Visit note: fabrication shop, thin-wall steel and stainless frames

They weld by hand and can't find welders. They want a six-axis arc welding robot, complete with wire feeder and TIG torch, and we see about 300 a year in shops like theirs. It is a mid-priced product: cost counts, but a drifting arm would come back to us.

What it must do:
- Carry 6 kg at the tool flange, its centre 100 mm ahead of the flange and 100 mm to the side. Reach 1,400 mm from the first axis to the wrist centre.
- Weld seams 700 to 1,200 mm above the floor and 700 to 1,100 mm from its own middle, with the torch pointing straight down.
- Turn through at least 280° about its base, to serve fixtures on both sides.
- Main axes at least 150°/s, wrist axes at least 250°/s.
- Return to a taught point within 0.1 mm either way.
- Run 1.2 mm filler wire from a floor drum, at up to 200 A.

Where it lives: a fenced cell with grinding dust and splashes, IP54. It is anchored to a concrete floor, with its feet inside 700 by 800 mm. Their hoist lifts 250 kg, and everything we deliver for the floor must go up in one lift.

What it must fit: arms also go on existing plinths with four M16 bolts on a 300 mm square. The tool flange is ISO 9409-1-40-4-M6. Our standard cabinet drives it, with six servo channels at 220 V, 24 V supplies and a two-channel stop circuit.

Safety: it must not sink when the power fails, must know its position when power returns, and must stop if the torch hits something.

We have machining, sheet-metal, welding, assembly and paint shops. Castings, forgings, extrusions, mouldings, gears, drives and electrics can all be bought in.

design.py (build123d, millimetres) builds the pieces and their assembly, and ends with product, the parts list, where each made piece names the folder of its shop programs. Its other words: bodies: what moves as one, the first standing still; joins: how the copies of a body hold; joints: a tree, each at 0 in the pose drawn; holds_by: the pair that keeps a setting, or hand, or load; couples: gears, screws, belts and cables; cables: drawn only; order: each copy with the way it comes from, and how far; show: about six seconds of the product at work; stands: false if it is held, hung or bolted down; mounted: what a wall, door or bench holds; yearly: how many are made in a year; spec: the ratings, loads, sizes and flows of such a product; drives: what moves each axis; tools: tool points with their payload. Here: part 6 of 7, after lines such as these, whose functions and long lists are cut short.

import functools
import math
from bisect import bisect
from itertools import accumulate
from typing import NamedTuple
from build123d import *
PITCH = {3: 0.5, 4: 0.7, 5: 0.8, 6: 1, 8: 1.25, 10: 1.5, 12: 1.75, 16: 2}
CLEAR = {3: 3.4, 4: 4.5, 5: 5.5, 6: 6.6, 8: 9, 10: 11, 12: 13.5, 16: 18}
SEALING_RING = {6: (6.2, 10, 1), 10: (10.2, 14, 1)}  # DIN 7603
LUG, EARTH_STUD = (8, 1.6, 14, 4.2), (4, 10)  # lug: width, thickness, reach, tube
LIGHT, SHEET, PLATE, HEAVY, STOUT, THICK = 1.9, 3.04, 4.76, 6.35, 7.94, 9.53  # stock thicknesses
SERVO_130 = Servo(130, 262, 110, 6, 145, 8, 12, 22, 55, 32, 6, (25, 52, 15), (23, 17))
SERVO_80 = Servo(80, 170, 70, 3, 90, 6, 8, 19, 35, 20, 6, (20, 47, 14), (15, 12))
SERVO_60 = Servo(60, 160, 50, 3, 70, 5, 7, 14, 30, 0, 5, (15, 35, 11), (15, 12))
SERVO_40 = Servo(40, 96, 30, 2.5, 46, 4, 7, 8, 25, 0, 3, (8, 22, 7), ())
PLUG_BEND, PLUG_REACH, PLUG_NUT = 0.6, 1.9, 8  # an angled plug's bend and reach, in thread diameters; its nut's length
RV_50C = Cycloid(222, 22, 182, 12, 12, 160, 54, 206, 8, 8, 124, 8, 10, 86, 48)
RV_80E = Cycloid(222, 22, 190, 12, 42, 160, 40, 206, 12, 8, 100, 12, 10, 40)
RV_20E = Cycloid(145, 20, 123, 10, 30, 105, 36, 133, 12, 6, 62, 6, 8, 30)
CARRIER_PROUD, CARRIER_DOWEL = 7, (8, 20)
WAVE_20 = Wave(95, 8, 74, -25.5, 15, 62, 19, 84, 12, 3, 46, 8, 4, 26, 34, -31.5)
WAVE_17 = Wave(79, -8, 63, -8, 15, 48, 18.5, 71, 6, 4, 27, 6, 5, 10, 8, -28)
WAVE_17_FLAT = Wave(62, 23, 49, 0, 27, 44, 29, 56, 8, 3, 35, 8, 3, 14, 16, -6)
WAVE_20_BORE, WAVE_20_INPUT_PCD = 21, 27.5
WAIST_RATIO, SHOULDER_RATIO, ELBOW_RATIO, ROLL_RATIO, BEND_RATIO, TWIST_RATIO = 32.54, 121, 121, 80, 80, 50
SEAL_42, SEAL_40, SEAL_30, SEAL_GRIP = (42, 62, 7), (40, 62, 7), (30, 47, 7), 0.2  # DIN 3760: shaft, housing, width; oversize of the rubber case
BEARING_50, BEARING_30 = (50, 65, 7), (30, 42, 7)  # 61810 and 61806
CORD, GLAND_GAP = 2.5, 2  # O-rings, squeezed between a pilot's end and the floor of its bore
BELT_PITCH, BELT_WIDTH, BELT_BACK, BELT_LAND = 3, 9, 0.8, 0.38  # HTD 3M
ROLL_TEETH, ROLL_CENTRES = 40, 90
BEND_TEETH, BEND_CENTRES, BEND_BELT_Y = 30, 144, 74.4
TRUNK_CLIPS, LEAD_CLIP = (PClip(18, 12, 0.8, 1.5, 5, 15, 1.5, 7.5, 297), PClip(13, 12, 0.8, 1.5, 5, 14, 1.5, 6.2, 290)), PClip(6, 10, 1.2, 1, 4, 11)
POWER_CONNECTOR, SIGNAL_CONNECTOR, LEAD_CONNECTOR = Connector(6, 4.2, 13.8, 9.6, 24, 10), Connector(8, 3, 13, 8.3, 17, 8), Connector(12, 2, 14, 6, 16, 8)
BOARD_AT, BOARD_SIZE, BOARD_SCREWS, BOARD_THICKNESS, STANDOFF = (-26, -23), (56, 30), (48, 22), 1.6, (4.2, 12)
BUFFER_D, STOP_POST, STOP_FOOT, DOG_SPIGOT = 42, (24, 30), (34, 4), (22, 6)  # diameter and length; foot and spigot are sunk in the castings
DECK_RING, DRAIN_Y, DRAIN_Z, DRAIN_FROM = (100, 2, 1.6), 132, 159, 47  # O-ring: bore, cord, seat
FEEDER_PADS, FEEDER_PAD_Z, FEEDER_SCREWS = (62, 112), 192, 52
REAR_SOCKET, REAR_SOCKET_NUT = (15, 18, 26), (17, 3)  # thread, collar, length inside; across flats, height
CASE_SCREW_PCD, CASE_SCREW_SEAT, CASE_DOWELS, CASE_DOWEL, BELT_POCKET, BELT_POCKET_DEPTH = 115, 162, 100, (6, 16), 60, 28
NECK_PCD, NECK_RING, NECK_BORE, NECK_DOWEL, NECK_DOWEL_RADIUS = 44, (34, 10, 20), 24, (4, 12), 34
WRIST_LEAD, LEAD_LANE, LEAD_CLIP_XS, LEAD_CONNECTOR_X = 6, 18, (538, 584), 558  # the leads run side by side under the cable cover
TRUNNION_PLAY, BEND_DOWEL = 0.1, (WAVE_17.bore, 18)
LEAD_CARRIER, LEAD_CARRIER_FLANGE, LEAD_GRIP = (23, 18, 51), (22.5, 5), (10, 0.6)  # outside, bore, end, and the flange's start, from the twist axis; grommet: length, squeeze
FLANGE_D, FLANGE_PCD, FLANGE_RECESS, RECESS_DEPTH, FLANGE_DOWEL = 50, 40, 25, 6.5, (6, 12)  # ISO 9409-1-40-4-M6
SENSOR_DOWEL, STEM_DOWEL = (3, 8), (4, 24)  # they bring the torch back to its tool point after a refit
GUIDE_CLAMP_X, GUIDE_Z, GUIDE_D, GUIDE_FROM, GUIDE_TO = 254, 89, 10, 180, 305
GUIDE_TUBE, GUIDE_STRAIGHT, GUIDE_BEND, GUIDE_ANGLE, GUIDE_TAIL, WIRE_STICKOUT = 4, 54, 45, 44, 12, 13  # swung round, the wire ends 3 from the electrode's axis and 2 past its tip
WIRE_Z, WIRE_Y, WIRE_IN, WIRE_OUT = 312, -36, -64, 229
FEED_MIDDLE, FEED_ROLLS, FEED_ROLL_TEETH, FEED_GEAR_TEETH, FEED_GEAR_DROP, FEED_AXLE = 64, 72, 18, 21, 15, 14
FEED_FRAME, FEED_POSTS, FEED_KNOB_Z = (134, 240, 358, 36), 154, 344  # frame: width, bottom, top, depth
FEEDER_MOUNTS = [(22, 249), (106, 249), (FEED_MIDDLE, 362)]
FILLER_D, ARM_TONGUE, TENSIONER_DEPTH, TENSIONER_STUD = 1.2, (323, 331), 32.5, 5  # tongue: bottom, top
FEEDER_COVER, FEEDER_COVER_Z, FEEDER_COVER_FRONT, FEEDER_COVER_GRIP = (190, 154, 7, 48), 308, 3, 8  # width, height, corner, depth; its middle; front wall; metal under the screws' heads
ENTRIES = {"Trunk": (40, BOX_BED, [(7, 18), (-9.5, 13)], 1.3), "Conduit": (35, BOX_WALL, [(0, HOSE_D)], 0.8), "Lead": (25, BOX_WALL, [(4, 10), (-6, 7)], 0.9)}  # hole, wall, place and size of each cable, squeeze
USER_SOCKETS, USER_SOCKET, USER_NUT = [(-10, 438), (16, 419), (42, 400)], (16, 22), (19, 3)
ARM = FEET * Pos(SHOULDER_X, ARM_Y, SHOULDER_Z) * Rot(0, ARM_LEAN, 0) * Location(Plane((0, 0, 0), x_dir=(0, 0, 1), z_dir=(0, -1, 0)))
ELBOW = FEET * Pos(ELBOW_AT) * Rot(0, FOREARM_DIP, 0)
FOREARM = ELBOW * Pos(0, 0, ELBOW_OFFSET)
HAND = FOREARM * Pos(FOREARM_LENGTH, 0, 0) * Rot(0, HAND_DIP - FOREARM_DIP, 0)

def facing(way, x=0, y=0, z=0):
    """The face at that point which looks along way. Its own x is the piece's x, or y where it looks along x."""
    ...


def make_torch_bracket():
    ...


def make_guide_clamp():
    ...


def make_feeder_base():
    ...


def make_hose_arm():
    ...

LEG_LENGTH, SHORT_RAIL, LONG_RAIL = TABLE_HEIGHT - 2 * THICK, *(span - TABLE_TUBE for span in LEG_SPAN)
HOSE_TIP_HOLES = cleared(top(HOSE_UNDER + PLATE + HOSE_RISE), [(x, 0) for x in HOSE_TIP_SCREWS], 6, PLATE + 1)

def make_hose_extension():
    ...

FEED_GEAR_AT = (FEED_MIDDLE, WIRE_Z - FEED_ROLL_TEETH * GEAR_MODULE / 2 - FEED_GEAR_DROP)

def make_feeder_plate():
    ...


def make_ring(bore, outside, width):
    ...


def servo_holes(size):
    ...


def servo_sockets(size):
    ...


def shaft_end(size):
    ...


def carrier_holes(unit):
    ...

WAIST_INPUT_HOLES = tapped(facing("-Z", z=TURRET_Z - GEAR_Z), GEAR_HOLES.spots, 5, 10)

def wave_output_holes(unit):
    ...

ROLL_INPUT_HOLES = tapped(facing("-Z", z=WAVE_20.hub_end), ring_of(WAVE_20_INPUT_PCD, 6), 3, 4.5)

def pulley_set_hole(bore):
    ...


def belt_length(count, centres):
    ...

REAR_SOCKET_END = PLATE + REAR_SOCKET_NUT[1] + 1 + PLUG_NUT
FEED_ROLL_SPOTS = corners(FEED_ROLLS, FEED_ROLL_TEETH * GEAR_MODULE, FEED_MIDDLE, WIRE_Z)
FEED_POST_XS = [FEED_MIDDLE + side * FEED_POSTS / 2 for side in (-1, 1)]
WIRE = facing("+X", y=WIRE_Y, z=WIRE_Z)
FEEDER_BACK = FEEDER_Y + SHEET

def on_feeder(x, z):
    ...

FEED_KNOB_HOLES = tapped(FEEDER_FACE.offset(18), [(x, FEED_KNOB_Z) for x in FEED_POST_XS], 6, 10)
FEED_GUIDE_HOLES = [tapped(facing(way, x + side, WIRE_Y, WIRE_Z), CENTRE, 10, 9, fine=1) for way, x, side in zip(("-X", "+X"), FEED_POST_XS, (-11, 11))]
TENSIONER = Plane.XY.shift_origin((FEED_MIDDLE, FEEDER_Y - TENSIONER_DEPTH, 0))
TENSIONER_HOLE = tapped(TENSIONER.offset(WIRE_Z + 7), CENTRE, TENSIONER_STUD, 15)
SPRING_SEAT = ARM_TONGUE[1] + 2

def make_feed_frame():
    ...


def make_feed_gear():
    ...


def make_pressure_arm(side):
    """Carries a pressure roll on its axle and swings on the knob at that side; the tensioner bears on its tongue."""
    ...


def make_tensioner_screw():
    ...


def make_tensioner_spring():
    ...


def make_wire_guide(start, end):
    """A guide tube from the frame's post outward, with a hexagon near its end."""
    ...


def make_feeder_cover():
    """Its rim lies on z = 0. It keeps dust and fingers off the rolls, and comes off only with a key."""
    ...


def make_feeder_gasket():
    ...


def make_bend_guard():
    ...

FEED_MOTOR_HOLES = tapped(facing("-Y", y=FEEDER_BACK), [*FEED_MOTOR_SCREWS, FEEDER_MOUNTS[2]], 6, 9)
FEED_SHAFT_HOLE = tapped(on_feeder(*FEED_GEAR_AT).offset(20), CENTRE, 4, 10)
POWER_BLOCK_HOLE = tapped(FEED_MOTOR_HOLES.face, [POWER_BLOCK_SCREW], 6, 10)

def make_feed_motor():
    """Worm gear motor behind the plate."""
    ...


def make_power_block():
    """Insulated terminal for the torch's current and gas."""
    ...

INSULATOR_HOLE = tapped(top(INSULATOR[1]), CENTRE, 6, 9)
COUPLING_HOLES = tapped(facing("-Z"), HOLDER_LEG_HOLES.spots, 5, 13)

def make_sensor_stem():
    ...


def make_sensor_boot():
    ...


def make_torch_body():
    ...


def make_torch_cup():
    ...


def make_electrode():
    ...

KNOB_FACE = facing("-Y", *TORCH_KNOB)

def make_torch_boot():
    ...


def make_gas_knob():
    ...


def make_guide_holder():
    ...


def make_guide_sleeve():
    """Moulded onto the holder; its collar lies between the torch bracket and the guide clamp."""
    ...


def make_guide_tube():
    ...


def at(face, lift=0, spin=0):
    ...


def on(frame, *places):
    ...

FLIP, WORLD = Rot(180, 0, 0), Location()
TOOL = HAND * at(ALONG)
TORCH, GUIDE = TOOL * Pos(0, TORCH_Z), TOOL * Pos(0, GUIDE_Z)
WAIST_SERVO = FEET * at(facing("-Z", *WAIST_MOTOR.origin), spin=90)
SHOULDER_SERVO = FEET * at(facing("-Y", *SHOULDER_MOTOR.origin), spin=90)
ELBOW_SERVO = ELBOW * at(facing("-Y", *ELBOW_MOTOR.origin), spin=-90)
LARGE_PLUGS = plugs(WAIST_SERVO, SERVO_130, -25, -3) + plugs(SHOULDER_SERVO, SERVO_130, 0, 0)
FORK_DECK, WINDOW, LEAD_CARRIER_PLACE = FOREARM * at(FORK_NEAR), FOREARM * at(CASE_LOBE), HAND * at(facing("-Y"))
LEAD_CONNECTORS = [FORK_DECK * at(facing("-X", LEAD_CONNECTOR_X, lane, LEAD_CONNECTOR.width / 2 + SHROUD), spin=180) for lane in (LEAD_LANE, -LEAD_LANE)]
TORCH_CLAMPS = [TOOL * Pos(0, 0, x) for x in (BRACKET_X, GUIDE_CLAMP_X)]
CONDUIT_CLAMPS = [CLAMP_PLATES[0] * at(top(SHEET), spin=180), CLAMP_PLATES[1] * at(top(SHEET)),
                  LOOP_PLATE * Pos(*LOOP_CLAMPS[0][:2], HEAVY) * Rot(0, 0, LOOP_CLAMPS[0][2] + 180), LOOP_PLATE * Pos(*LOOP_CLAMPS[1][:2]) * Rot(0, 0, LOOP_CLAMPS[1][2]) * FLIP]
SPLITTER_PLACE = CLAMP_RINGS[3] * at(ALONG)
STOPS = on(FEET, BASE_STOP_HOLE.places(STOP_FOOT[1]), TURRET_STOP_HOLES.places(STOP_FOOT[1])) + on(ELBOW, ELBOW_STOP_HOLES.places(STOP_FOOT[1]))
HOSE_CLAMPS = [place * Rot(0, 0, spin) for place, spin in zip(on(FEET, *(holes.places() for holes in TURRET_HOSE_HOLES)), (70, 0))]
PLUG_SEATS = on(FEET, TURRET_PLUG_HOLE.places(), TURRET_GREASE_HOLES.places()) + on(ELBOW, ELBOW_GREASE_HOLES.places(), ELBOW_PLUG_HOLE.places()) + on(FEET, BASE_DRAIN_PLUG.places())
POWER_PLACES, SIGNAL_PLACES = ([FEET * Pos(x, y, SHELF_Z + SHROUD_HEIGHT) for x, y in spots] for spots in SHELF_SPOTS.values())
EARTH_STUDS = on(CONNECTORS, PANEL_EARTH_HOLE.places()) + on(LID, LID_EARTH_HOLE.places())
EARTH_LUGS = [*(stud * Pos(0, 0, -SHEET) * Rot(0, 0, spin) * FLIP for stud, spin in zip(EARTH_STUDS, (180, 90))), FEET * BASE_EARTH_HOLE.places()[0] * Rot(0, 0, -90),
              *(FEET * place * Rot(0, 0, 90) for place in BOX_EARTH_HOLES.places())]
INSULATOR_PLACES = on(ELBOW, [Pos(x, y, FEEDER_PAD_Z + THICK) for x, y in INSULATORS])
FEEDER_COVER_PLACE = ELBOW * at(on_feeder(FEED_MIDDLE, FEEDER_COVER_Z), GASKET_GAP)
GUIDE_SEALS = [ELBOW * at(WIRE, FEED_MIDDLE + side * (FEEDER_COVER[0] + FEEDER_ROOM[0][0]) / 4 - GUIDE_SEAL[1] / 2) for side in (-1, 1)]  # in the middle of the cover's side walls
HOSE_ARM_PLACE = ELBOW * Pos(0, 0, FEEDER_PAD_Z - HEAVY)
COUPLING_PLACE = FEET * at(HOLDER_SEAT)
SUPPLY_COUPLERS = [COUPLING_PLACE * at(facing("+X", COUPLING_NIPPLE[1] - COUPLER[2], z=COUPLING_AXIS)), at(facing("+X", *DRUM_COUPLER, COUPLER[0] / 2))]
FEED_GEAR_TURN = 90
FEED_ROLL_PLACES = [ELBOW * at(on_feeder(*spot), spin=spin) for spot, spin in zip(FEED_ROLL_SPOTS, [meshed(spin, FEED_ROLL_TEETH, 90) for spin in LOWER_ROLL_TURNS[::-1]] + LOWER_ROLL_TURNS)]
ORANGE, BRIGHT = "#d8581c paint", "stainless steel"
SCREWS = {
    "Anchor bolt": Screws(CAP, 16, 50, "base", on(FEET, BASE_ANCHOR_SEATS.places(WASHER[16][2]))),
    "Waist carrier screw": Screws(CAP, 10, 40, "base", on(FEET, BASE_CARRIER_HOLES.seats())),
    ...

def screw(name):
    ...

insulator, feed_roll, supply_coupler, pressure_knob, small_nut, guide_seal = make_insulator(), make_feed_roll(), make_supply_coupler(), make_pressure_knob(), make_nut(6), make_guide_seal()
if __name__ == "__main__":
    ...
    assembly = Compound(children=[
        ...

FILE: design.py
        TOOL * make_sensor_stem(),  # Collision sensor stem-1
        TOOL * make_sensor_boot(),  # Collision sensor boot-1

        TORCH_CLAMPS[0] * make_torch_bracket(),  # Torch bracket-1
        TORCH_CLAMPS[1] * make_guide_clamp(),  # Guide clamp-1
        TORCH * make_torch_body(),  # Torch body-1
        TORCH * make_torch_cup(),  # Torch cup-1
        TORCH * make_electrode(),  # Torch electrode-1
        HAND * make_torch_boot(),  # Torch boot-1
        HAND * at(KNOB_FACE) * make_gas_knob(),  # Torch gas knob-1
        GUIDE * make_guide_holder(),  # Wire guide holder-1
        GUIDE * make_guide_sleeve(),  # Wire guide sleeve-1
        GUIDE * make_guide_tube(),  # Wire guide tube-1
        ELBOW * Pos(0, 0, FEEDER_PAD_Z) * make_feeder_base(),  # Feeder base-1
        *[place * insulator for place in INSULATOR_PLACES],  # Insulator
        ELBOW * make_feeder_plate(),  # Feeder plate-1
        ELBOW * make_feed_frame(),  # Feeder frame-1
        *[place * feed_roll for place in FEED_ROLL_PLACES[:2]],  # Feeder pressure roll
        *[place * feed_roll for place in FEED_ROLL_PLACES[2:]],  # Feeder drive roll
        ELBOW * at(on_feeder(*FEED_GEAR_AT), spin=FEED_GEAR_TURN) * make_feed_gear(),  # Feeder gear-1
        ELBOW * at(on_feeder(*FEED_ROLL_SPOTS[0])) * make_pressure_arm(1),  # Feeder front pressure arm-1
        ELBOW * at(on_feeder(*FEED_ROLL_SPOTS[1])) * make_pressure_arm(-1),  # Feeder rear pressure arm-1
        ELBOW * at(TENSIONER, ARM_TONGUE[1]) * make_ring(CLEAR[TENSIONER_STUD], 16, SPRING_SEAT - ARM_TONGUE[1]),  # Feeder tensioner washer-1
        ELBOW * at(TENSIONER, SPRING_SEAT) * make_tensioner_spring(),  # Feeder tensioner spring-1
        ELBOW * at(TENSIONER) * make_tensioner_screw(),  # Feeder tensioner screw-1
        *[ELBOW * at(on_feeder(x, FEED_KNOB_Z)) * pressure_knob for x in FEED_POST_XS],  # Feeder pressure knob
        ELBOW * at(WIRE) * make_wire_guide(FEED_POST_XS[0] - 11, WIRE_IN),  # Feeder inlet-1
        ELBOW * at(WIRE) * make_wire_guide(FEED_POST_XS[1] + 11, WIRE_OUT),  # Feeder outlet-1
        ELBOW * make_bend_guard(),  # Bend guard-1
        ELBOW * at(on_feeder(FEED_MIDDLE, FEEDER_COVER_Z)) * make_feeder_gasket(),  # Feeder gasket-1
        *[place * guide_seal for place in GUIDE_SEALS],  # Guide seal
        FEEDER_COVER_PLACE * make_feeder_cover(),  # Feeder cover-1
        ELBOW * make_feed_motor(),  # Feed motor-1
        *[ELBOW * at(facing("+Y", x, FEEDER_BACK, z)) * small_nut for x, z in FEEDER_MOUNTS[:2]],  # Feed frame nut
        ELBOW * make_power_block(),  # Power block-1
        HOSE_ARM_PLACE * make_hose_arm(),  # Hose arm-1
        ELBOW * make_hose_extension(),  # Hose extension-1
        *[place * FLIP * small_nut for place in on(ELBOW, HOSE_TIP_HOLES.places(-PLATE))],  # Hose tie nut
        *[place * screw("Anchor bolt") for place in SCREWS["Anchor bolt"].places],  # Anchor bolt
        *[place * screw("Waist carrier screw") for place in SCREWS["Waist carrier screw"].places],  # Waist carrier screw
        *[place * screw("Cable tube screw") for place in SCREWS["Cable tube screw"].places],  # Cable tube screw
        *[place * screw("Liner screw") for place in SCREWS["Liner screw"].places],  # Liner screw
        *[place * screw("Trunk bracket screw") for place in SCREWS["Trunk bracket screw"].places],  # Trunk bracket screw
        *[place * screw("Trunk clip screw") for place in SCREWS["Trunk clip screw"].places],  # Trunk clip screw
        *[place * screw("Waist stop screw") for place in SCREWS["Waist stop screw"].places],  # Waist stop screw
        *[place * screw("Levelling screw") for place in SCREWS["Levelling screw"].places],  # Levelling screw
        *[place * screw("Floor plate screw") for place in SCREWS["Floor plate screw"].places],  # Floor plate screw
        *[place * screw("Base earth screw") for place in SCREWS["Base earth screw"].places],  # Base earth screw
        *[place * screw("Connector plate screw") for place in SCREWS["Connector plate screw"].places],  # Connector plate screw
        *[place * screw("Socket screw") for place in SCREWS["Socket screw"].places],  # Socket screw
        *[place * screw("Board screw") for place in SCREWS["Board screw"].places],  # Board screw
        *[place * screw("Battery clip screw") for place in SCREWS["Battery clip screw"].places],  # Battery clip screw
        *[place * screw("Centre gear screw") for place in SCREWS["Centre gear screw"].places],  # Centre gear screw
        *[place * screw("Pinion set screw") for place in SCREWS["Pinion set screw"].places],  # Pinion set screw
        *[place * screw("Waist case screw") for place in SCREWS["Waist case screw"].places],  # Waist case screw
        *[place * screw("Waist dog screw") for place in SCREWS["Waist dog screw"].places],  # Waist dog screw
        *[place * screw("Waist motor screw") for place in SCREWS["Waist motor screw"].places],  # Waist motor screw
        *[place * screw("Shoulder case screw") for place in SCREWS["Shoulder case screw"].places],  # Shoulder case screw
        *[place * screw("Shoulder motor screw") for place in SCREWS["Shoulder motor screw"].places],  # Shoulder motor screw
        *[place * screw("Shoulder draw screw") for place in SCREWS["Shoulder draw screw"].places],  # Shoulder draw screw
        *[place * screw("Elbow draw screw") for place in SCREWS["Elbow draw screw"].places],  # Elbow draw screw
        *[place * screw("Twist draw screw") for place in SCREWS["Twist draw screw"].places],  # Twist draw screw
        *[place * screw("Shoulder stop screw") for place in SCREWS["Shoulder stop screw"].places],  # Shoulder stop screw
        *[place * screw("Hose clamp screw") for place in SCREWS["Hose clamp screw"].places],  # Hose clamp screw
        *[place * screw("Stand screw") for place in SCREWS["Stand screw"].places],  # Stand screw
        *[place * screw("Box screw") for place in SCREWS["Box screw"].places],  # Box screw
        *[place * screw("Box earth screw") for place in SCREWS["Box earth screw"].places],  # Box earth screw
        *[place * screw("Shelf screw") for place in SCREWS["Shelf screw"].places],  # Shelf screw
        *[place * screw("Lid screw") for place in SCREWS["Lid screw"].places],  # Lid screw
        *[place * screw("Holder screw") for place in SCREWS["Holder screw"].places],  # Holder screw
        *[place * screw("Coupling screw") for place in SCREWS["Coupling screw"].places],  # Coupling screw
        *[place * screw("Shoulder carrier screw") for place in SCREWS["Shoulder carrier screw"].places],  # Shoulder carrier screw
        *[place * screw("Elbow carrier screw") for place in SCREWS["Elbow carrier screw"].places],  # Elbow carrier screw
        *[place * screw("Arm dog screw") for place in SCREWS["Arm dog screw"].places],  # Arm dog screw
        *[place * screw("Hub cap screw") for place in SCREWS["Hub cap screw"].places],  # Hub cap screw
        *[place * screw("Clamp plate screw") for place in SCREWS["Clamp plate screw"].places],  # Clamp plate screw
        *[place * screw("Arm clamp screw") for place in SCREWS["Arm clamp screw"].places],  # Arm clamp screw
        *[place * screw("Oval cover screw") for place in SCREWS["Oval cover screw"].places],  # Oval cover screw
        *[place * screw("Elbow case screw") for place in SCREWS["Elbow case screw"].places],  # Elbow case screw
        *[place * screw("Elbow motor screw") for place in SCREWS["Elbow motor screw"].places],  # Elbow motor screw
        *[place * screw("Elbow stop screw") for place in SCREWS["Elbow stop screw"].places],  # Elbow stop screw
        *[place * screw("Rear cover screw") for place in SCREWS["Rear cover screw"].places],  # Rear cover screw
        *[place * screw("Roll case screw") for place in SCREWS["Roll case screw"].places],  # Roll case screw
        *[place * screw("Roll reducer screw") for place in SCREWS["Roll reducer screw"].places],  # Roll reducer screw
        *[place * screw("Roll motor screw") for place in SCREWS["Roll motor screw"].places],  # Roll motor screw
        *[place * screw("Roll plate screw") for place in SCREWS["Roll plate screw"].places],  # Roll plate screw
        *[place * screw("Window cover screw") for place in SCREWS["Window cover screw"].places],  # Window cover screw
        *[place * screw("Loop plate screw") for place in SCREWS["Loop plate screw"].places],  # Loop plate screw
        *[place * screw("Loop clamp screw") for place in SCREWS["Loop clamp screw"].places],  # Loop clamp screw
        *[place * screw("Feeder base screw") for place in SCREWS["Feeder base screw"].places],  # Feeder base screw
        *[place * screw("Insulator screw") for place in SCREWS["Insulator screw"].places],  # Insulator screw
        *[place * screw("Feed frame screw") for place in SCREWS["Feed frame screw"].places],  # Feed frame screw
        *[place * screw("Feeder back screw") for place in SCREWS["Feeder back screw"].places],  # Feeder back screw
        *[place * screw("Feeder gear screw") for place in SCREWS["Feeder gear screw"].places],  # Feeder gear screw
        *[place * screw("Feeder cover screw") for place in SCREWS["Feeder cover screw"].places],  # Feeder cover screw
        *[place * screw("Hose arm screw") for place in SCREWS["Hose arm screw"].places],  # Hose arm screw
        *[place * screw("Hose extension screw") for place in SCREWS["Hose extension screw"].places],  # Hose extension screw
        *[place * screw("Hose tie screw") for place in SCREWS["Hose tie screw"].places],  # Hose tie screw
        *[place * screw("Ring pulley screw") for place in SCREWS["Ring pulley screw"].places],  # Ring pulley screw
        *[place * screw("Roll set screw") for place in SCREWS["Roll set screw"].places],  # Roll set screw
        *[place * screw("Roll flange screw") for place in SCREWS["Roll flange screw"].places],  # Roll flange screw
        *[place * screw("Tube screw") for place in SCREWS["Tube screw"].places],  # Tube screw
        *[place * screw("Neck screw") for place in SCREWS["Neck screw"].places],  # Neck screw
        *[place * screw("Bend reducer screw") for place in SCREWS["Bend reducer screw"].places],  # Bend reducer screw
        *[place * screw("Trunnion screw") for place in SCREWS["Trunnion screw"].places],  # Trunnion screw
        *[place * screw("Bend motor screw") for place in SCREWS["Bend motor screw"].places],  # Bend motor screw
        *[place * screw("Bend plate screw") for place in SCREWS["Bend plate screw"].places],  # Bend plate screw
        *[place * screw("Belt cover screw") for place in SCREWS["Belt cover screw"].places],  # Belt cover screw
        *[place * screw("Cable cover screw") for place in SCREWS["Cable cover screw"].places],  # Cable cover screw
        *[place * screw("Lead clip screw") for place in SCREWS["Lead clip screw"].places],  # Lead clip screw
        *[place * screw("Lead socket screw") for place in SCREWS["Lead socket screw"].places],  # Lead socket screw
        *[place * screw("Bend motor set screw") for place in SCREWS["Bend motor set screw"].places],  # Bend motor set screw
        *[place * screw("Bend input set screw") for place in SCREWS["Bend input set screw"].places],  # Bend input set screw
        *[place * screw("Bend output screw") for place in SCREWS["Bend output screw"].places],  # Bend output screw
        *[place * screw("Carrier set screw") for place in SCREWS["Carrier set screw"].places],  # Carrier set screw
        *[place * screw("Twist motor screw") for place in SCREWS["Twist motor screw"].places],  # Twist motor screw
        *[place * screw("Twist reducer screw") for place in SCREWS["Twist reducer screw"].places],  # Twist reducer screw
        *[place * screw("Wrist cap screw") for place in SCREWS["Wrist cap screw"].places],  # Wrist cap screw
        *[place * screw("Flange screw") for place in SCREWS["Flange screw"].places],  # Flange screw
        *[place * screw("Adapter screw") for place in SCREWS["Adapter screw"].places],  # Adapter screw
        *[place * screw("Sensor screw") for place in SCREWS["Sensor screw"].places],  # Sensor screw
        *[place * screw("Torch clamp screw") for place in SCREWS["Torch clamp screw"].places],  # Torch clamp screw
        *[place * screw("Rod clamp screw") for place in SCREWS["Rod clamp screw"].places],  # Rod clamp screw
    ])


# ================================================================ product
def xyz(vector):
    return [round(v, 3) + 0.0 for v in vector]


def spot(frame, x=0, y=0, z=0):
    return (frame * Pos(x, y, z)).position


def heading(frame, x=0, y=0, z=1):
    return [round(v, 6) + 0.0 for v in (spot(frame, x, y, z) - frame.position).normalized()]


def made(name, material, finish):
    return {name: {"folder": name.lower().replace(" ", "_"), "material": material, "finish": finish}}


def bought(name, what, material=None, finish=None, grams=None, threads=None, **more):
    words = {"bought": what, "material": material, "finish": finish, "grams": grams, "threads": threads, **more}
    return {name: {key: value for key, value in words.items() if value}}


def thread(place, d, pitch, length, male=False):
    """From that place along its -z."""
    return {"male": male, "d": d, "pitch": pitch, "from": xyz(place.position), "to": xyz(spot(place, z=-length))}


def threads_of(holes, length=None):
    return [thread(place, holes.d, holes.pitch, length or holes.depth) for place in holes.places()]


STEEL, BLACK, CASTING = "alloy steel 42CrMo4", "black paint", "aluminium A356"


def servo_pieces(name, size, rating, grams):
    what = f"AC servo motor 220 V {rating}, 3000 rpm rated and 5000 at most, {size.square} flange, with shaft seal, 24 V spring brake and 17-bit multi-turn encoder"
    threads = {"housing": [thread(at(face), d, 1, PLUG_NUT, True) for face, d in zip(servo_sockets(size), size.sockets)] if size.sockets else threads_of(servo_holes(size)), "rotor": threads_of(shaft_end(size))}
    shares = {"housing": ("aluminium A380", BLACK, 0.24), "stator": ("copper", "copper", 0.36), "rotor": (STEEL, "steel", 0.22), "brake": ("steel C45", "blackened steel", 0.13), "encoder": ("PBT-GF30", "green plastic", 0.02), "bearing": ("bearing steel 100Cr6", "steel", 0.015)}
    return {key: value for part, (material, finish, share) in shares.items() for key, value in bought(f"{name} motor {part}", what, material, finish, round(grams * share), threads.get(part)).items()}


def cycloid_pieces(name, unit, what, grams, finish, input_threads=None):
    return (bought(f"{name} reducer case", what, STEEL, finish, round(0.32 * grams)) | bought(f"{name} reducer carrier", what, STEEL, "steel", round(0.57 * grams), threads_of(carrier_holes(unit)))
            | bought(f"{name} reducer input", what, "case-hardening steel 16MnCr5", "steel", round(0.04 * grams), input_threads) | bought(f"{name} main bearing", what, "bearing steel 100Cr6", "chrome", round(0.035 * grams)))


def wave_pieces(name, unit, what, grams, input_threads=None):
    return (bought(f"{name} reducer housing", what, STEEL, "blackened steel", round(0.61 * grams)) | bought(f"{name} reducer rollers", what, "bearing steel 100Cr6", "chrome", round(0.01 * grams))
            | bought(f"{name} reducer flexspline", what, STEEL, "steel", round(0.25 * grams), threads_of(wave_output_holes(unit))) | bought(f"{name} reducer wave generator", what, STEEL, "steel", round(0.13 * grams), input_threads))


def bearing_pieces(name, size, rating, grams):
    what = "thin section bearing {} x {} x {}, radial, ".format(*size) + rating
    return bought(f"{name} inner ring", what, "bearing steel 100Cr6", "steel", grams / 2) | bought(f"{name} outer ring", what, "bearing steel 100Cr6", "steel", grams / 2)


def o_ring_piece(name, bore, cord=CORD):
    return bought(name, f"ORING {bore:g}x{cord}", "rubber NBR", "black rubber")


def pulley_piece(name, count, bore, grams, flanges="two flanges", collar=""):
    return bought(name, f"timing pulley HTD 3M with {count} teeth and {flanges} for a 9 mm belt, bored {bore}{collar}", "aluminium 6061", "aluminium", grams, None if bore == WAVE_20_BORE else threads_of(pulley_set_hole(bore), 6))


def belt_piece(name, count, centres, grams):
    length = belt_length(count, centres)
    return bought(name, f"timing belt round-tooth 3 mm, 9 wide, endless, {length} long, {length // BELT_PITCH} teeth", "rubber", "black rubber", grams, flexible=True)


def plug_piece(name, d, amps, finish, grams):
    return bought(f"{name} plug", f"angled keyed {name.split()[1]} plug M{d} x 1, {amps} A", "zinc", finish, grams, [thread(WORLD, d, 1, PLUG_NUT)])


def connector_pieces(name, size, rating, grams):
    what = f"latched crimp connector pair, {size.ways} ways at {size.pitch} mm, {rating}"
    return bought(f"{name} connector socket", what, "PA6 V0", "white plastic", round(0.6 * grams, 1)) | bought(f"{name} connector plug", what, "PA6 V0", "white plastic", round(0.4 * grams, 1))


def clip_pieces(name, clip, band, liner):
    what = f"P-clip {clip.d} mm, band {clip.width} wide, rubber-lined steel, M{clip.m}"
    return bought(f"{name} clip band", what, "zinc steel", "zinc steel", band) | bought(f"{name} clip liner", what, "rubber", "black rubber", liner, flexible=True)


def grommet_piece(name, grams):
    hole, wall, cables = ENTRIES[name][:3]
    sizes = " and ".join(str(d) for x, d in cables)
    return bought(f"{name} grommet", f"split sealing grommet IP54 with strain relief, {hole} mm hole, {wall} mm wall, for {sizes} mm", "rubber", "black rubber", grams)


FEEDER, SENSOR, TIG = f"four-roll wire drive with spring tensioner, rolls for {FILLER_D} mm wire", "torch collision sensor 24 V, normally closed", "TIG machine torch 200 A with insulated barrel and gas valve"
QUICK_COUPLING, USER, HOLDER = "wire conduit quick coupling on a block", "panel socket 16 mm, 4 pins, 24 V 5 A, with cap", "insulated TIG cold wire guide holder 14 mm, with collar"
REAR = "sealed hybrid panel socket M15 x 1, rear mount, with cable gland, 4 contacts 250 V 5 A and 8 contacts 1 A"  # the two are keyed differently
PIECES = [
    *(made(name, "mild steel S235", "#dcdcd2 paint") for name in ("Table top", "Table leg", "Short rail", "Long rail", "Table foot")),
    made("Base", "cast iron", "#17181a paint"), made("Turret", "ductile iron", ORANGE),
    *(made(name, CASTING, ORANGE) for name in ("Lower arm", "Elbow housing", "Roll case", "Forearm tube", "Wrist fork", "Wrist body", "Belt cover", "Cable cover")),  # the foundry ages them to T6
    *(made(name, "case-hardening steel 16MnCr5", "steel") for name in ("Pinion", "Centre gear")),  # the teeth are hobbed and hardened, and stay unground
    made("Cable tube", "steel C45", "steel"), made("Trunnion", "steel C45", "blackened steel"), made("Tool flange", "steel C45", "blackened steel"), made("Lead carrier", "aluminium 6061-T6", "aluminium"),
    *(made(name, "acetal (POM)", "white plastic") for name in ("Tube liner", "Neck ring")),
    made("Waist dog", "steel C45", ORANGE), made("Arm dog", "steel C45", ORANGE), made("Stop post", "steel C45", ORANGE), made("Roll flange", "aluminium 6061-T6", ORANGE), made("Roll sleeve", "aluminium 6061-T6", "aluminium"),
    made("Wrist cap", "aluminium 6061-T6", ORANGE), *(made(name, "aluminium 6061-T6", "aluminium") for name in ("Sensor adapter", "Torch bracket", "Guide clamp", "Feeder base")),
    *(made(name, "aluminium 5052-H32", ORANGE) for name in ("Shoulder cap", "Elbow cap", "Rear cover", "Window cover")), made("Belt bridge", "aluminium 5052-H32", "aluminium"),
    *(made(name, "stainless steel 304", BRIGHT) for name in ("Clamp plate", "Oval cover", "Loop plate")),
    *(made(name, "mild steel S235", "zinc steel") for name in ("Roll motor plate", "Bend motor plate", "Hose arm", "Hose extension")),
    *(made(name, "steel DC01", "zinc steel") for name in ("Trunk bracket", "Connector shelf")),
    *(made(name, "steel DC01", BLACK) for name in ("Connector plate", "Floor plate", "Box lid", "Feeder plate")),
    made("Junction box", "aluminium 6061-T6", BLACK), made("Feeder cover", "aluminium 6061-T6", BLACK), made("Guide seal", "rubber NBR", "black rubber"), *(made(name, "mild steel S235", BLACK) for name in ("Box stand", "Conduit holder")),
    *(made(f"{name} gasket", "rubber NBR", "black rubber") for name in ("Belt cover", "Cable cover", "Panel", "Floor", "Box", "Rear", "Window", "Wrist", "Feeder")), made("Battery board", "FR4", "green plastic"),
    servo_pieces("Main", SERVO_130, "2 kW, 6.4 N m", 9500), servo_pieces("Elbow", SERVO_80, "750 W, 2.4 N m", 3400),
    servo_pieces("Roll", SERVO_60, "400 W, 1.27 N m", 1700), servo_pieces("Wrist", SERVO_40, "100 W, 0.32 N m", 550),
    cycloid_pieces("Waist", RV_50C, f"hollow cycloidal reducer, size 50C, {WAIST_RATIO} to 1, 490 N m, with angular contact main bearings", 14600, "steel", threads_of(WAIST_INPUT_HOLES, 9)),
    cycloid_pieces("Shoulder", RV_80E, f"cycloidal reducer, size 80E, {SHOULDER_RATIO} to 1, 784 N m, with angular contact main bearings", 13100, ORANGE),
    cycloid_pieces("Elbow", RV_20E, f"cycloidal reducer, size 20E, {ELBOW_RATIO} to 1, 167 N m, with angular contact main bearings", 4700, ORANGE),
    wave_pieces("Roll", WAVE_20, f"sealed hollow strain wave reducer, size 20, {ROLL_RATIO} to 1, 34 N m, with crossed roller bearing", 1380, threads_of(ROLL_INPUT_HOLES)),
    wave_pieces("Bend", WAVE_17, f"sealed strain wave reducer with input shaft, size 17, {BEND_RATIO} to 1, 22 N m, with crossed roller bearing", 680),
    wave_pieces("Twist", WAVE_17_FLAT, f"flat strain wave reducer, size 17, {TWIST_RATIO} to 1, 11 N m, with crossed roller bearing", 550),
    bearing_pieces("Gear bearing", BEARING_50, "6.1 kN", 52), bearing_pieces("Wrist bearing", BEARING_30, "2.9 kN, greased, with two contact seals (2RS)", 26),
    *(bought(name, "rotary shaft seal {} x {} x {}, type A, nbr".format(*size), "rubber NBR", "black rubber", grams) for name, size, grams in (("Waist lip seal", SEAL_42, 25), ("Large lip seal", SEAL_40, 27), ("Small lip seal", SEAL_30, 16))),
    o_ring_piece("Cable tube O-ring", SEAL_42[0], 2), o_ring_piece("Deck O-ring", *DECK_RING[:2]),
    *(o_ring_piece(f"{name} O-ring", size.pilot - 2 * CORD) for name, size in (("Waist", RV_50C), ("Shoulder", RV_80E), ("Elbow", RV_20E), ("Main motor", SERVO_130), ("Elbow motor", SERVO_80))),
    *(bought(name, f"motor shaft key 6 x 6 x {size.key}, round ends, DIN 6885", "steel C45", "steel", size.key / 4) for name, size in (("Main key", SERVO_130), ("Elbow key", SERVO_80))),
    # the roll's pulleys have one flange each, on opposite sides: they guide the belt together, and it slips onto either from the other side
    pulley_piece("Ring pulley", ROLL_TEETH, WAVE_20_BORE, 27, "one flange", f", with a centring collar {WAVE_20.hub} H7"), pulley_piece("Roll pulley", ROLL_TEETH, SERVO_60.shaft, 37, "one flange"), pulley_piece("Bend pulley", BEND_TEETH, SERVO_40.shaft, 24),
    belt_piece("Roll belt", ROLL_TEETH, ROLL_CENTRES, 6), belt_piece("Bend belt", BEND_TEETH, BEND_CENTRES, 7.5),
    *(bought(name, "ISO2338 {}x{}".format(*size)) for name, size in (("Roll case dowel", CASE_DOWEL), ("Neck dowel", NECK_DOWEL), ("Tool dowel", FLANGE_DOWEL),
                                                                    ("Bend dowel", BEND_DOWEL), ("Stem dowel", STEM_DOWEL))),  # m6 in reamed H7 holes, drawn at their nominal size
    *(bought(name, "dowel pin with diamond head {} x {}, hardened and ground, shank r6".format(*size), "bearing steel 100Cr6", "steel", grams)
      for name, size, grams in (("Carrier dowel", CARRIER_DOWEL, 6.5), ("Roll case diamond pin", CASE_DOWEL, 2.9), ("Sensor dowel", SENSOR_DOWEL, 0.4))),
    bought("Zero pin", "roll pin 5 x 24, slotted, ISO 8752", "spring steel", ORANGE, 2.3),  # 5.4 free, drawn as fitted
    bought("Anchor washer", "ISO7089 M16", finish="blackened steel"), bought("Anchor nut", "ISO4032 M16"), bought("Hose tie nut", "ISO4032 M6"), bought("Feed frame nut", "ISO4032 M6"), bought("Standoff", f"STANDOFF M3x{STANDOFF[1]}"),
    bought("Earth stud", "STUD M{}x{}".format(*EARTH_STUD)), bought("Earth nut", f"ISO4032 M{EARTH_STUD[0]}"), bought("Earth lug", "bare ring terminal 2.5 mm2, M4", "copper", "tin", 1.2),
    bought("Screw plug", "screw plug DIN908 M10x1, steel, hexagon socket 5", "mild steel S235", "blackened steel", 7.3, [thread(WORLD, 10, 1, 8, True)]),  # two for the grease of each large reducer; the sixth blanks the elbow's cable room
    *(bought(f"{name} sealing ring", f"flat sealing ring DIN 7603 {m} x {SEALING_RING[m][1]} x 1, aluminium, for M{m}", "aluminium 1050-H14", "aluminium", 0.2) for name, m in (("Plug", 10), ("Box", 6))),
    *(bought(name, f"polyurethane bush {STOP_POST[0]} x {BUFFER_D} x {STOP_POST[1]}, 95 Shore A, {colour}", "TPU", finish, 33) for name, colour, finish in (("Waist buffer sleeve", "black", "black plastic"), ("Buffer sleeve", "orange", "#c8501a plastic"))),
    bought("Shoulder carrier washer", "ISO7089 M10", finish="blackened steel"), bought("Elbow carrier washer", "ISO7089 M8", finish="blackened steel"),  # 300 HV
    bought("Hose clamp", "twin hose clamp for 12 and 6 mm, polyamide, for one M6 screw", "PA6", "black plastic", 14),
    plug_piece("Large motor", SERVO_130.sockets[0], 30, "#2c2e30 paint", 110), plug_piece("Large encoder", SERVO_130.sockets[1], 3, "#2c2e30 paint", 50),
    plug_piece("Small motor", SERVO_80.sockets[0], 15, "black plastic", 35), plug_piece("Small encoder", SERVO_80.sockets[1], 2, "black plastic", 20),
    bought("Power socket", "keyed circular flange socket, shell 32, 32 contacts, 500 V, 13 A steady and 35 A peak", "aluminium A380", "nickel", 70),
    bought("Signal socket", "keyed circular flange socket, shell 25, 32 contacts, 250 V, 5 A", "aluminium A380", "nickel", 42),
    bought("User socket", USER, "zinc", "black plastic", 14, [thread(Pos(0, 0, 11.5), USER_SOCKET[0], 1, 11.5, True)]), bought("User socket nut", USER, "brass C360", "nickel", 2, [thread(Pos(0, 0, 3), USER_SOCKET[0], 1, 3)]),
    connector_pieces("Power", POWER_CONNECTOR, "600 V, 13 A steady, snap-in panel ears", 7), connector_pieces("Signal", SIGNAL_CONNECTOR, "250 V, 5 A, snap-in panel ears", 4),
    connector_pieces("Lead", LEAD_CONNECTOR, "250 V, 3 A, screw ears", 3), plug_piece("Rear hybrid", REAR_SOCKET[0], 5, "black plastic", 35),
    bought("Rear socket", REAR, "zinc", "nickel", 32, [thread(Pos(0, 0, REAR_SOCKET_END), REAR_SOCKET[0], 1, REAR_SOCKET_END - 1, True)]),
    bought("Rear socket nut", REAR, "brass C360", "nickel", 2, [thread(Pos(0, 0, REAR_SOCKET_NUT[1]), REAR_SOCKET[0], 1, REAR_SOCKET_NUT[1])]),
    *(bought(f"{name} motor plug", f"{form} push-on hybrid plug for a {SERVO_40.square} flange servo motor, 12 contacts, 250 V 3 A", "PBT-GF30", "black plastic", 3) for name, form in (("Bend", "flat angled"), ("Twist", "straight"))),
    clip_pieces("Power", TRUNK_CLIPS[0], 7.3, 1.9), clip_pieces("Signal", TRUNK_CLIPS[1], 6.1, 1.4), bought("Trunk clip washer", "ISO7089 M4"), bought("Lead clip washer", "ISO7089 M4"),
    bought("Harness splitter", "sealed harness splitter for 28 mm conduit, six outlets", "PA6", "black plastic", 40),
    bought("Supply plug", "welding supply plug with current, gas and control contacts", "PA6", "black plastic", 240),
    bought("Battery", "lithium primary cell ER14505, 3.6 V 2.4 Ah, with lead and plug", "stainless steel 304", "#5a3c96 plastic", 19),
    bought("Battery clip", "sprung snap-in clip with end stops for one 14.5 x 50 cell, polyamide", "PA6", "black plastic", 3, flexible=True), bought("Conduit clamp", "swivel conduit clip 28 mm, polyamide", "PA6-GF30", "black plastic", 16),
    bought("Lead clip", f"nylon P-clip {LEAD_CLIP.d} mm, {LEAD_CLIP.width} wide, M{LEAD_CLIP.m}, black", "PA6", "black plastic", 0.65, flexible=True),
    bought("Carrier grommet", f"split grommet with strain relief, {LEAD_CARRIER[1]} mm bore, for {WRIST_LEAD} mm", "rubber", "black rubber", 4),
    bought("Dress clip", f"snap-in double hose clip, 12 and 6 mm, for a {CLEAR[8]} mm hole, polyamide", "PA6", "black plastic", 6),
    grommet_piece("Trunk", 18), grommet_piece("Conduit", 7), grommet_piece("Lead", 6),
    bought("Conduit coupling block", QUICK_COUPLING, "PA6-GF30", "black plastic", 60, threads_of(COUPLING_HOLES)), bought("Conduit coupling nipple", QUICK_COUPLING, "brass C360", "nickel", 90),
    bought("Supply coupler", "insulated quick coupler for 12 mm wire conduit, on a 10 mm nipple", "PA6", "black plastic", 5),  # the second goes onto the wire drum, which is left out with the welding source
    bought("Insulator", "standoff insulator 20 x 16, M6 stud and M6 hole", "bakelite", "#8c8f90 plastic", 14, [thread(WORLD, 6, 1, 9, True), *threads_of(INSULATOR_HOLE)]),
    bought("Feeder frame", FEEDER, "aluminium A380", "aluminium", 800, [one for holes in (FEED_KNOB_HOLES, *FEED_GUIDE_HOLES, TENSIONER_HOLE) for one in threads_of(holes)]),
    *(bought(f"Feeder {name} roll", FEEDER, "tool steel O1", "blackened steel", 130) for name in ("drive", "pressure")), bought("Feeder gear", FEEDER, "steel C45", "steel", 95),
    bought("Feeder tensioner washer", FEEDER, "steel C45", "chrome", 3), bought("Feeder tensioner spring", FEEDER, "spring steel", "steel", 2.6),
    bought("Feeder tensioner screw", FEEDER, "steel C45", "chrome", 20, [thread(Pos(0, 0, ARM_TONGUE[0]), TENSIONER_STUD, PITCH[TENSIONER_STUD], 14, True)]),
    *(bought(f"Feeder {name} pressure arm", FEEDER, "aluminium A380", "aluminium", 52) for name in ("front", "rear")), bought("Feeder pressure knob", FEEDER, "steel C45", "chrome", 32, [thread(Pos(0, 0, 18), 6, 1, 8, True)]),
    bought("Feeder inlet", FEEDER, "brass C360", "nickel", 30, [thread(Pos(0, 0, z), 10, 1, length, True) for z, length in ((WIRE_IN + 10, 10), (FEED_POST_XS[0] - 3, 8))]),
    bought("Feeder outlet", FEEDER, "brass C360", "nickel", 52, [thread(Pos(0, 0, FEED_POST_XS[1] + 11), 10, 1, 8, True)]),
    bought("Bend guard", "bend guard for 12 mm wire conduit, M10 x 1 nut", "TPU", "#26282c plastic", 150, [thread(at(WIRE, WIRE_IN + 10), 10, 1, 10)]),
    bought("Conduit sleeve", "tapered anti-kink sleeve for 12 mm wire conduit, 200 long", "rubber", "black rubber", 66),
    bought("Feed motor", "wire feed worm gear motor 24 V 60 W, 120 rpm", "mild steel S235", BLACK, 1700, threads_of(FEED_MOTOR_HOLES) + threads_of(FEED_SHAFT_HOLE)),
    bought("Power block", "insulated torch terminal block for current and gas, 200 A", "bakelite", "black plastic", 210, threads_of(POWER_BLOCK_HOLE)),
    bought("Collision sensor body", SENSOR, "aluminium 6061", "chrome", 260), bought("Collision sensor stem", SENSOR, "stainless steel 304", "steel", 125), bought("Collision sensor boot", SENSOR, "rubber", "black rubber", 9),
    bought("Torch body", TIG, "brass C360", "aluminium", 420), bought("Torch cup", TIG, "ceramic", "#b43c6e plastic", 40), bought("Torch electrode", TIG, "tungsten", "steel", 9),
    bought("Torch boot", TIG, "rubber", "black rubber", 190), bought("Torch gas knob", TIG, "PA6", "#a01e1e plastic", 8),
    bought("Wire guide sleeve", HOLDER, "bakelite", "black plastic", 12), bought("Wire guide holder", HOLDER, "brass C360", "brass", 78, [thread(Pos(0, 0, GUIDE_TO), GUIDE_TUBE, 0.5, 10)]), bought("Wire guide tube", "bent cold wire tube M4 x 0.5, for 0.8 to 1.6 mm wire", "copper", "copper", 9, [thread(Pos(0, 0, GUIDE_TO), GUIDE_TUBE, 0.5, 10, True)]),
    *(bought(name, f"{s.standard} M{s.m}x{s.length}", finish=s.finish) for name, s in SCREWS.items()),
]


def copies(name, *numbers):
    return [f"{name}-{k}" for k in numbers or range(1, len(SCREWS[name].places) + 1)]


FOUR = (1, 2, 3, 4)


def firsts(*names):
    return [f"{name}-1" for name in names]


def motor(name, k=1):
    """What stands still in a servo motor."""
    return [f"{name} motor {part}-{k}" for part in ("housing", "stator", "brake", "encoder")] + copies(f"{name} motor bearing", 2 * k - 1, 2 * k)


def case(name):
    return [f"{name} reducer case-1", *copies(f"{name} main bearing", 1, 2)]


def housing(name):
    return firsts(f"{name} reducer housing", f"{name} reducer rollers")


def stop(*numbers):
    return copies("Stop post", *numbers) + [f"Buffer sleeve-{k - 1}" if k > 1 else "Waist buffer sleeve-1" for k in numbers]


def washers(name):
    return [copy.replace("screw", "washer") for copy in copies(f"{name} screw")]


def plugged(*numbers):
    return copies("Screw plug", *numbers) + copies("Plug sealing ring", *numbers)


def mated(name, places):
    """Socket and plug of each connector of that name."""
    return [f"{name} connector {half}-{k + 1}" for k in range(len(places)) for half in ("socket", "plug")]


FEEDER_COPIES = [*(f"Feeder {name}-1" for name in ("frame", "gear", "inlet", "outlet", "front pressure arm", "rear pressure arm", "tensioner washer", "tensioner spring", "tensioner screw")),
                 *(copy for name in ("drive roll", "pressure roll", "pressure knob") for copy in copies(f"Feeder {name}", 1, 2))]
SENSOR_COPIES = firsts("Collision sensor body", "Collision sensor stem", "Collision sensor boot")
TORCH_COPIES = firsts("Torch body", "Torch cup", "Torch electrode", "Torch boot", "Torch gas knob")
COUPLING_COPIES = firsts("Conduit coupling block", "Conduit coupling nipple")
BODIES = {
    "base": firsts("Table top", "Base", "Waist reducer carrier"),
    "turret": [*firsts("Turret", "Waist O-ring", "Gear bearing outer ring", "Waist dog", "Shoulder O-ring", "Box stand", "Junction box", "Box gasket", "Box lid", "Connector shelf", "Conduit holder", "Conduit sleeve", "Supply coupler"), *COUPLING_COPIES,
               *firsts("Waist lip seal", "Large lip seal"), *mated("Power", POWER_PLACES), *mated("Signal", SIGNAL_PLACES),
               *case("Waist"), *case("Shoulder"), *motor("Main", 1), *motor("Main", 2), *copies("Large motor plug", 1, 2), *copies("Large encoder plug", 1, 2), "Earth stud-2", "Earth nut-2", *copies("Earth lug", 2, 4, 5), *stop(2, 3), *plugged(1, 2, 3),
               *(copy for name in ("Main motor O-ring", "Trunk grommet", "Conduit grommet", "Lead grommet", "Box sealing ring", "Hose clamp") for copy in copies(name, 1, 2)), *(copy for name in ("User socket", "User socket nut") for copy in copies(name, 1, 2, 3))],
    "centre gear": firsts("Centre gear", "Waist reducer input", "Gear bearing inner ring"),
    "waist rotor": firsts("Main motor rotor", "Main key", "Pinion"),
    "shoulder rotor": ["Main motor rotor-2", "Main key-2", "Shoulder reducer input-1"],
    "arm": [*firsts("Lower arm", "Shoulder reducer carrier", "Elbow reducer carrier", "Shoulder cap", "Elbow cap"), *copies("Carrier dowel", 2, 3), *(copy for name in ("Arm dog", "Clamp plate", "Conduit clamp", "Oval cover", "Dress clip") for copy in copies(name, 1, 2)),
            *washers("Shoulder carrier"), *washers("Elbow carrier")],
    "elbow": [*firsts("Elbow housing", "Elbow O-ring", "Small lip seal", "Elbow motor O-ring", "Rear gasket", "Rear cover", "Roll case", "Roll case dowel", "Roll case diamond pin", "Belt bridge", "Window gasket", "Window cover", "Roll belt", "Roll motor plate", "Loop plate", "Harness splitter"),
              *firsts("Feeder base", "Feeder plate", "Bend guard", "Feed motor", "Power block", "Hose arm", "Hose extension", "Feeder gasket", "Feeder cover"), *copies("Guide seal", 1, 2), *FEEDER_COPIES, *case("Elbow"), *motor("Elbow"), *motor("Roll"), *housing("Roll"),
              *stop(4, 5), *plugged(4, 5, 6), *copies("Conduit clamp", 3, 4), *copies("Small motor plug", 1, 2), *copies("Small encoder plug", 1, 2), *copies("Insulator", *FOUR),
              *(copy for name in ("Rear socket", "Rear socket nut", "Rear hybrid plug", "Hose tie nut", "Feed frame nut") for copy in copies(name, 1, 2))],
    "elbow rotor": firsts("Elbow motor rotor", "Elbow key", "Elbow reducer input"),
    "roll input": firsts("Roll reducer wave generator", "Ring pulley"),
    "roll rotor": firsts("Roll motor rotor", "Roll pulley"),
    "forearm": [*firsts("Forearm tube", "Roll reducer flexspline", "Roll flange", "Roll sleeve", "Zero pin", "Neck ring", "Neck dowel", "Wrist fork", "Bend belt", "Bend motor plate", "Trunnion", "Bend motor plug", "Wrist bearing inner ring", "Belt cover", "Cable cover"),
                *firsts("Belt cover gasket", "Cable cover gasket"), *copies("Lead clip", 1, 2, 3), *washers("Lead clip"), *mated("Lead", LEAD_CONNECTORS), "Neck dowel-2", *housing("Bend"), *motor("Wrist", 1)],
    "bend input": ["Bend reducer wave generator-1", "Bend pulley-2"],
    "bend rotor": firsts("Wrist motor rotor", "Bend pulley"),
    "wrist": [*firsts("Wrist body", "Bend reducer flexspline", "Wrist bearing outer ring", "Wrist gasket", "Wrist cap", "Bend dowel", "Lead carrier", "Carrier grommet", "Twist motor plug"), *housing("Twist"), *motor("Wrist", 2)],
    "twist rotor": ["Wrist motor rotor-2", "Twist reducer wave generator-1"],
    "flange": [*firsts("Tool flange", "Twist reducer flexspline", "Tool dowel", "Sensor dowel", "Stem dowel", "Sensor adapter", "Torch bracket", "Guide clamp"), *SENSOR_COPIES, *TORCH_COPIES],
    "wire guide": firsts("Wire guide holder", "Wire guide sleeve", "Wire guide tube"),
}
for name, screws in SCREWS.items():
    BODIES[screws.body] += copies(name)


def hinge(name, parent, moves, frame, axis=(0, 0, 1), span=None, posed=0):
    return {"name": name, "type": "hinge", "on": parent, "moves": moves, "at": xyz(frame.position), "axis": heading(frame, *axis)} | ({"range": [end - posed for end in span]} if span else {})


def rotor(name, parent, frame, axis=(0, 0, 1)):
    return hinge(name, parent, name, frame, axis)


def geared(follows, drive, ratio, *between):
    return {"follows": follows, "drive": drive, "ratio": ratio, "between": firsts(*between), "unit": True}


def drive(joint, name, k, rated, peak, speed):
    return {"joint": joint, "by": [f"{name} motor stator-{k}", f"{name} motor rotor-{k}"], "rated": rated, "peak": peak, "speed": speed, "brake": True}

# ---------------------------------------------------------------- order of assembly
def put(names, frame=WORLD, way=(0, 0, 1), travel=60):
    return {"put": [names] if isinstance(names, str) else names, "from": heading(frame, *way), "travel": travel}


def tighten(*names):
    """One step for the screws of each name that point the same way."""
    steps = {}
    for name in names:
        for copy, place in zip(copies(name), SCREWS[name].places):
            steps.setdefault((name, *(round(v, 3) for v in heading(place))), put([], place, travel=SCREWS[name].length + 2))["put"].append(copy)
    return list(steps.values())


def through_window(name, spots):
    """Each screw goes in at the fork's far window, across to its hole, and back along the forearm."""
    return [{"put": [copy], "path": [xyz(spot(FOREARM, *move) - FOREARM.position) for move in ((75, 0, 0), (0, -y, -z), (0, 80, 0))]} for copy, (y, z) in zip(copies(name), spots)]


def each(name, places, *numbers, way=(0, 0, 1), travel=30):
    return [put(f"{name}-{k}", places[k - 1], way, travel) for k in numbers]


def group(name, first, *steps):
    return {"group": name, "steps": [{"put": [first] if isinstance(first, str) else first}, *steps]}


def cycloid(name):
    return [*case(name), f"{name} reducer carrier-1"]


def wave(name):
    return [*housing(name), *firsts(f"{name} reducer flexspline", f"{name} reducer wave generator")]


def servo(name, k=1):
    return [*motor(name, k), f"{name} motor rotor-{k}"]


def belt(name):
    """Laid over both pulleys while the motor's plate is slid in"""
    return {"put": [name], "in_place": "wound"}


def posts(name, *numbers):
    return [*(put(copy, STOPS[k - 1], travel=40) for k in numbers for copy in stop(k)), *tighten(f"{name} stop screw")]


def screw_plugs(*numbers):
    return each("Plug sealing ring", PLUG_SEATS, *numbers) + each("Screw plug", PLUG_SEATS, *numbers)


def earth_stud(k):
    return [*each("Earth stud", EARTH_STUDS, k), *each("Earth lug", EARTH_LUGS, k), *each("Earth nut", EARTH_LUGS, k)]


X, Y, Z, BACK, NEAR, DOWN = (1, 0, 0), (0, 1, 0), (0, 0, 1), (-1, 0, 0), (0, -1, 0), (0, 0, -1)
# The table is welded upside down. Cables are drawn in, and grease is filled, as each joint is closed
# Every harness is made and tested with its ends on. The wrist leads go in last from the elbow's rear, flat plugs first, one after the other through the roll sleeve, and are mated under the cable cover
# Dowels are pressed in on the bench, so that no press force passes a reducer. Each diamond pin is set with its lands square to the line to the pilot or dowel that centres its joint
# The roll motor draws out of its belt. The belt is changed with the forearm on: it is slipped off at the window, and goes along the wrist leads and over the unplugged rear cover
# The reducers' output faces, the joints along the forearm and the faces of the roll motor's plate and the feed motor get non-setting flange sealant
ORDER = [
    {"put": ["Table top-1"]},
    put(copies("Table leg", *FOUR), way=DOWN), put(copies("Short rail", 3, 4), way=DOWN, travel=LEG_LENGTH + 20), put(copies("Long rail", 3, 4, 5, 6), way=DOWN, travel=LEG_LENGTH + 20),
    *(put(copies(name, 1, 2), way=DOWN, travel=130) for name in ("Short rail", "Long rail")), put(copies("Table foot", *FOUR), way=DOWN),
    group("waist reducer", [*cycloid("Waist"), "Waist reducer input-1"], put("Centre gear-1"), *tighten("Centre gear screw"), put(firsts("Gear bearing inner ring", "Gear bearing outer ring"))),
    group("turret", "Turret-1", put("Waist lip seal-1", way=DOWN, travel=80), put("Waist O-ring-1", way=DOWN), put("@waist reducer", way=DOWN, travel=100), *tighten("Waist case screw"),
          put("Waist dog-1", way=DOWN), *tighten("Waist dog screw"), *posts("Shoulder", 2, 3), put("Large lip seal-1", way=Y)),
    group("cable tube", "Cable tube-1", put("Cable tube O-ring-1", travel=150)),
    group("trunk bracket", "Trunk bracket-1", *(put(firsts(f"{name} clip band", f"{name} clip liner")) for name in ("Power", "Signal")), put(washers("Trunk clip"), way=NEAR), *tighten("Trunk clip screw")),
    group("connectors", "Connector plate-1", put(copies("Standoff", *FOUR), way=Y), *earth_stud(1), put(firsts("Signal socket", "Power socket"), way=Y), *tighten("Socket screw"),
          put("Battery clip-1", way=NEAR), *tighten("Battery clip screw"), put("Battery-1", way=NEAR), put("Battery board-1", way=NEAR), *tighten("Board screw"), put("@trunk bracket", way=NEAR), *tighten("Trunk bracket screw")),
    group("base", "Base-1", *posts("Waist", 1), *screw_plugs(7), put(firsts("Carrier dowel", "Deck O-ring")), put("@turret", travel=120), *tighten("Waist carrier screw"),
          put("@cable tube", way=DOWN, travel=300), *tighten("Cable tube screw"), put("Tube liner-1", way=DOWN, travel=300), *tighten("Liner screw"), *each("Earth lug", EARTH_LUGS, 3), *tighten("Base earth screw"),
          put("Panel gasket-1", way=Y), put("@connectors", way=Y), *tighten("Connector plate screw"), put("Floor gasket-1", way=DOWN), put("Floor plate-1", way=DOWN), *tighten("Floor plate screw")),
    put("@base"), put("Trunk grommet-2", travel=150), *tighten("Levelling screw"), put(copies("Anchor washer", *FOUR)), *tighten("Anchor bolt"), put(copies("Anchor nut", *FOUR), way=DOWN, travel=70),
    put("Shoulder O-ring-1", way=NEAR), put(cycloid("Shoulder"), way=NEAR, travel=110), *tighten("Shoulder case screw"),
    group("shoulder motor", servo("Main", 2), put("Main key-2", SHOULDER_SERVO, X), put("Shoulder reducer input-1", way=NEAR), *tighten("Shoulder draw screw")),
    put("Main motor O-ring-2", way=Y), put("@shoulder motor", way=Y, travel=200), *tighten("Shoulder motor screw"),
    *screw_plugs(1, 2, 3), *each("Hose clamp", HOSE_CLAMPS, 1, 2), *tighten("Hose clamp screw"),
    group("waist motor", servo("Main", 1), put("Main key-1", WAIST_SERVO, X), put("Pinion-1", way=DOWN), *tighten("Pinion set screw")),
    put("Main motor O-ring-1"), put("@waist motor", travel=300), *tighten("Waist motor screw"),
    put("Box stand-1"), *tighten("Stand screw"),
    group("coupling", "Conduit holder-1", put(COUPLING_COPIES, COUPLING_PLACE), *tighten("Coupling screw"), put("Conduit sleeve-1", COUPLING_PLACE, BACK), *each("Supply coupler", SUPPLY_COUPLERS, 1)),
    group("box", "Junction box-1", put("Trunk grommet-1", way=X), put(copies("Conduit grommet", 1, 2), way=DOWN), put(copies("Lead grommet", 1, 2)), put("@coupling"), *tighten("Holder screw")),
    put("@box", way=BACK, travel=100), put(copies("Box sealing ring", 1, 2), way=BACK), *tighten("Box screw"), put(copies("Earth lug", 4, 5), way=BACK), *tighten("Box earth screw"),
    group("shelf", "Connector shelf-1", put(mated("Power", POWER_PLACES)), put(mated("Signal", SIGNAL_PLACES))),
    put("@shelf", way=BACK, travel=90), *tighten("Shelf screw"),
    group("lid", "Box lid-1", *earth_stud(2), put(copies("User socket", 1, 2, 3), way=X, travel=100), put(copies("User socket nut", 1, 2, 3), way=BACK)),
    put("Box gasket-1", way=BACK), put("@lid", way=BACK, travel=100), *tighten("Lid screw"),
    *each("Large motor plug", LARGE_PLUGS[::2], 1, 2, travel=10), *each("Large encoder plug", LARGE_PLUGS[1::2], 1, 2, travel=10),
    group("arm", "Lower arm-1", put(copies("Arm dog", 1, 2), ARM, DOWN), *tighten("Arm dog screw"), put(copies("Carrier dowel", 2, 3), ARM, DOWN), put(copies("Dress clip", 1, 2), ARM, DOWN)),
    put("@arm", ARM), put(washers("Shoulder carrier"), ARM, travel=80), *tighten("Shoulder carrier screw"),
    group("elbow motor", servo("Elbow"), put("Elbow key-1", ELBOW_SERVO, X), put("Elbow reducer input-1", way=NEAR), *tighten("Elbow draw screw")),
    group("roll motor", servo("Roll"), put("Roll motor plate-1", FOREARM, X), *tighten("Roll motor screw"), put("Roll pulley-1", FOREARM, X), *tighten("Roll set screw")),
    group("roll case", "Roll case-1", put(wave("Roll"), FOREARM, X), *tighten("Roll reducer screw"), put("Ring pulley-1", FOREARM, BACK), *tighten("Ring pulley screw"), put("Roll belt-1", FOREARM, BACK),
          put("Belt bridge-1", FOREARM, BACK), put("@roll motor", FOREARM, BACK), *tighten("Roll plate screw")),
    group("elbow", "Elbow housing-1", put("Small lip seal-1", way=Y), put("Elbow O-ring-1", way=NEAR), put(cycloid("Elbow"), way=NEAR, travel=100), *tighten("Elbow case screw"), *posts("Elbow", 4, 5),
          put("Elbow motor O-ring-1", way=Y), put("@elbow motor", way=Y, travel=100), *tighten("Elbow motor screw"), *screw_plugs(4, 5, 6),
          put(firsts("Roll case dowel", "Roll case diamond pin"), ELBOW, X), put("@roll case", ELBOW, X, 200), *tighten("Roll case screw"), put("Window gasket-1", WINDOW), put("Window cover-1", WINDOW), *tighten("Window cover screw")),
    put("@elbow", way=Y), put(washers("Elbow carrier"), ARM), *tighten("Elbow carrier screw"),
    put(firsts("Shoulder cap", "Elbow cap"), ARM, travel=70), *tighten("Hub cap screw"), put(copies("Clamp plate", 1, 2), ARM, travel=70), *tighten("Clamp plate screw"),
    put(copies("Conduit clamp", 1, 2), ARM, travel=70), *tighten("Arm clamp screw"), put(copies("Oval cover", 1, 2), ARM), *tighten("Oval cover screw"),
    group("loop plate", "Loop plate-1", *each("Conduit clamp", CONDUIT_CLAMPS, 3, 4), *tighten("Loop clamp screw"), put("Harness splitter-1", SPLITTER_PLACE)),
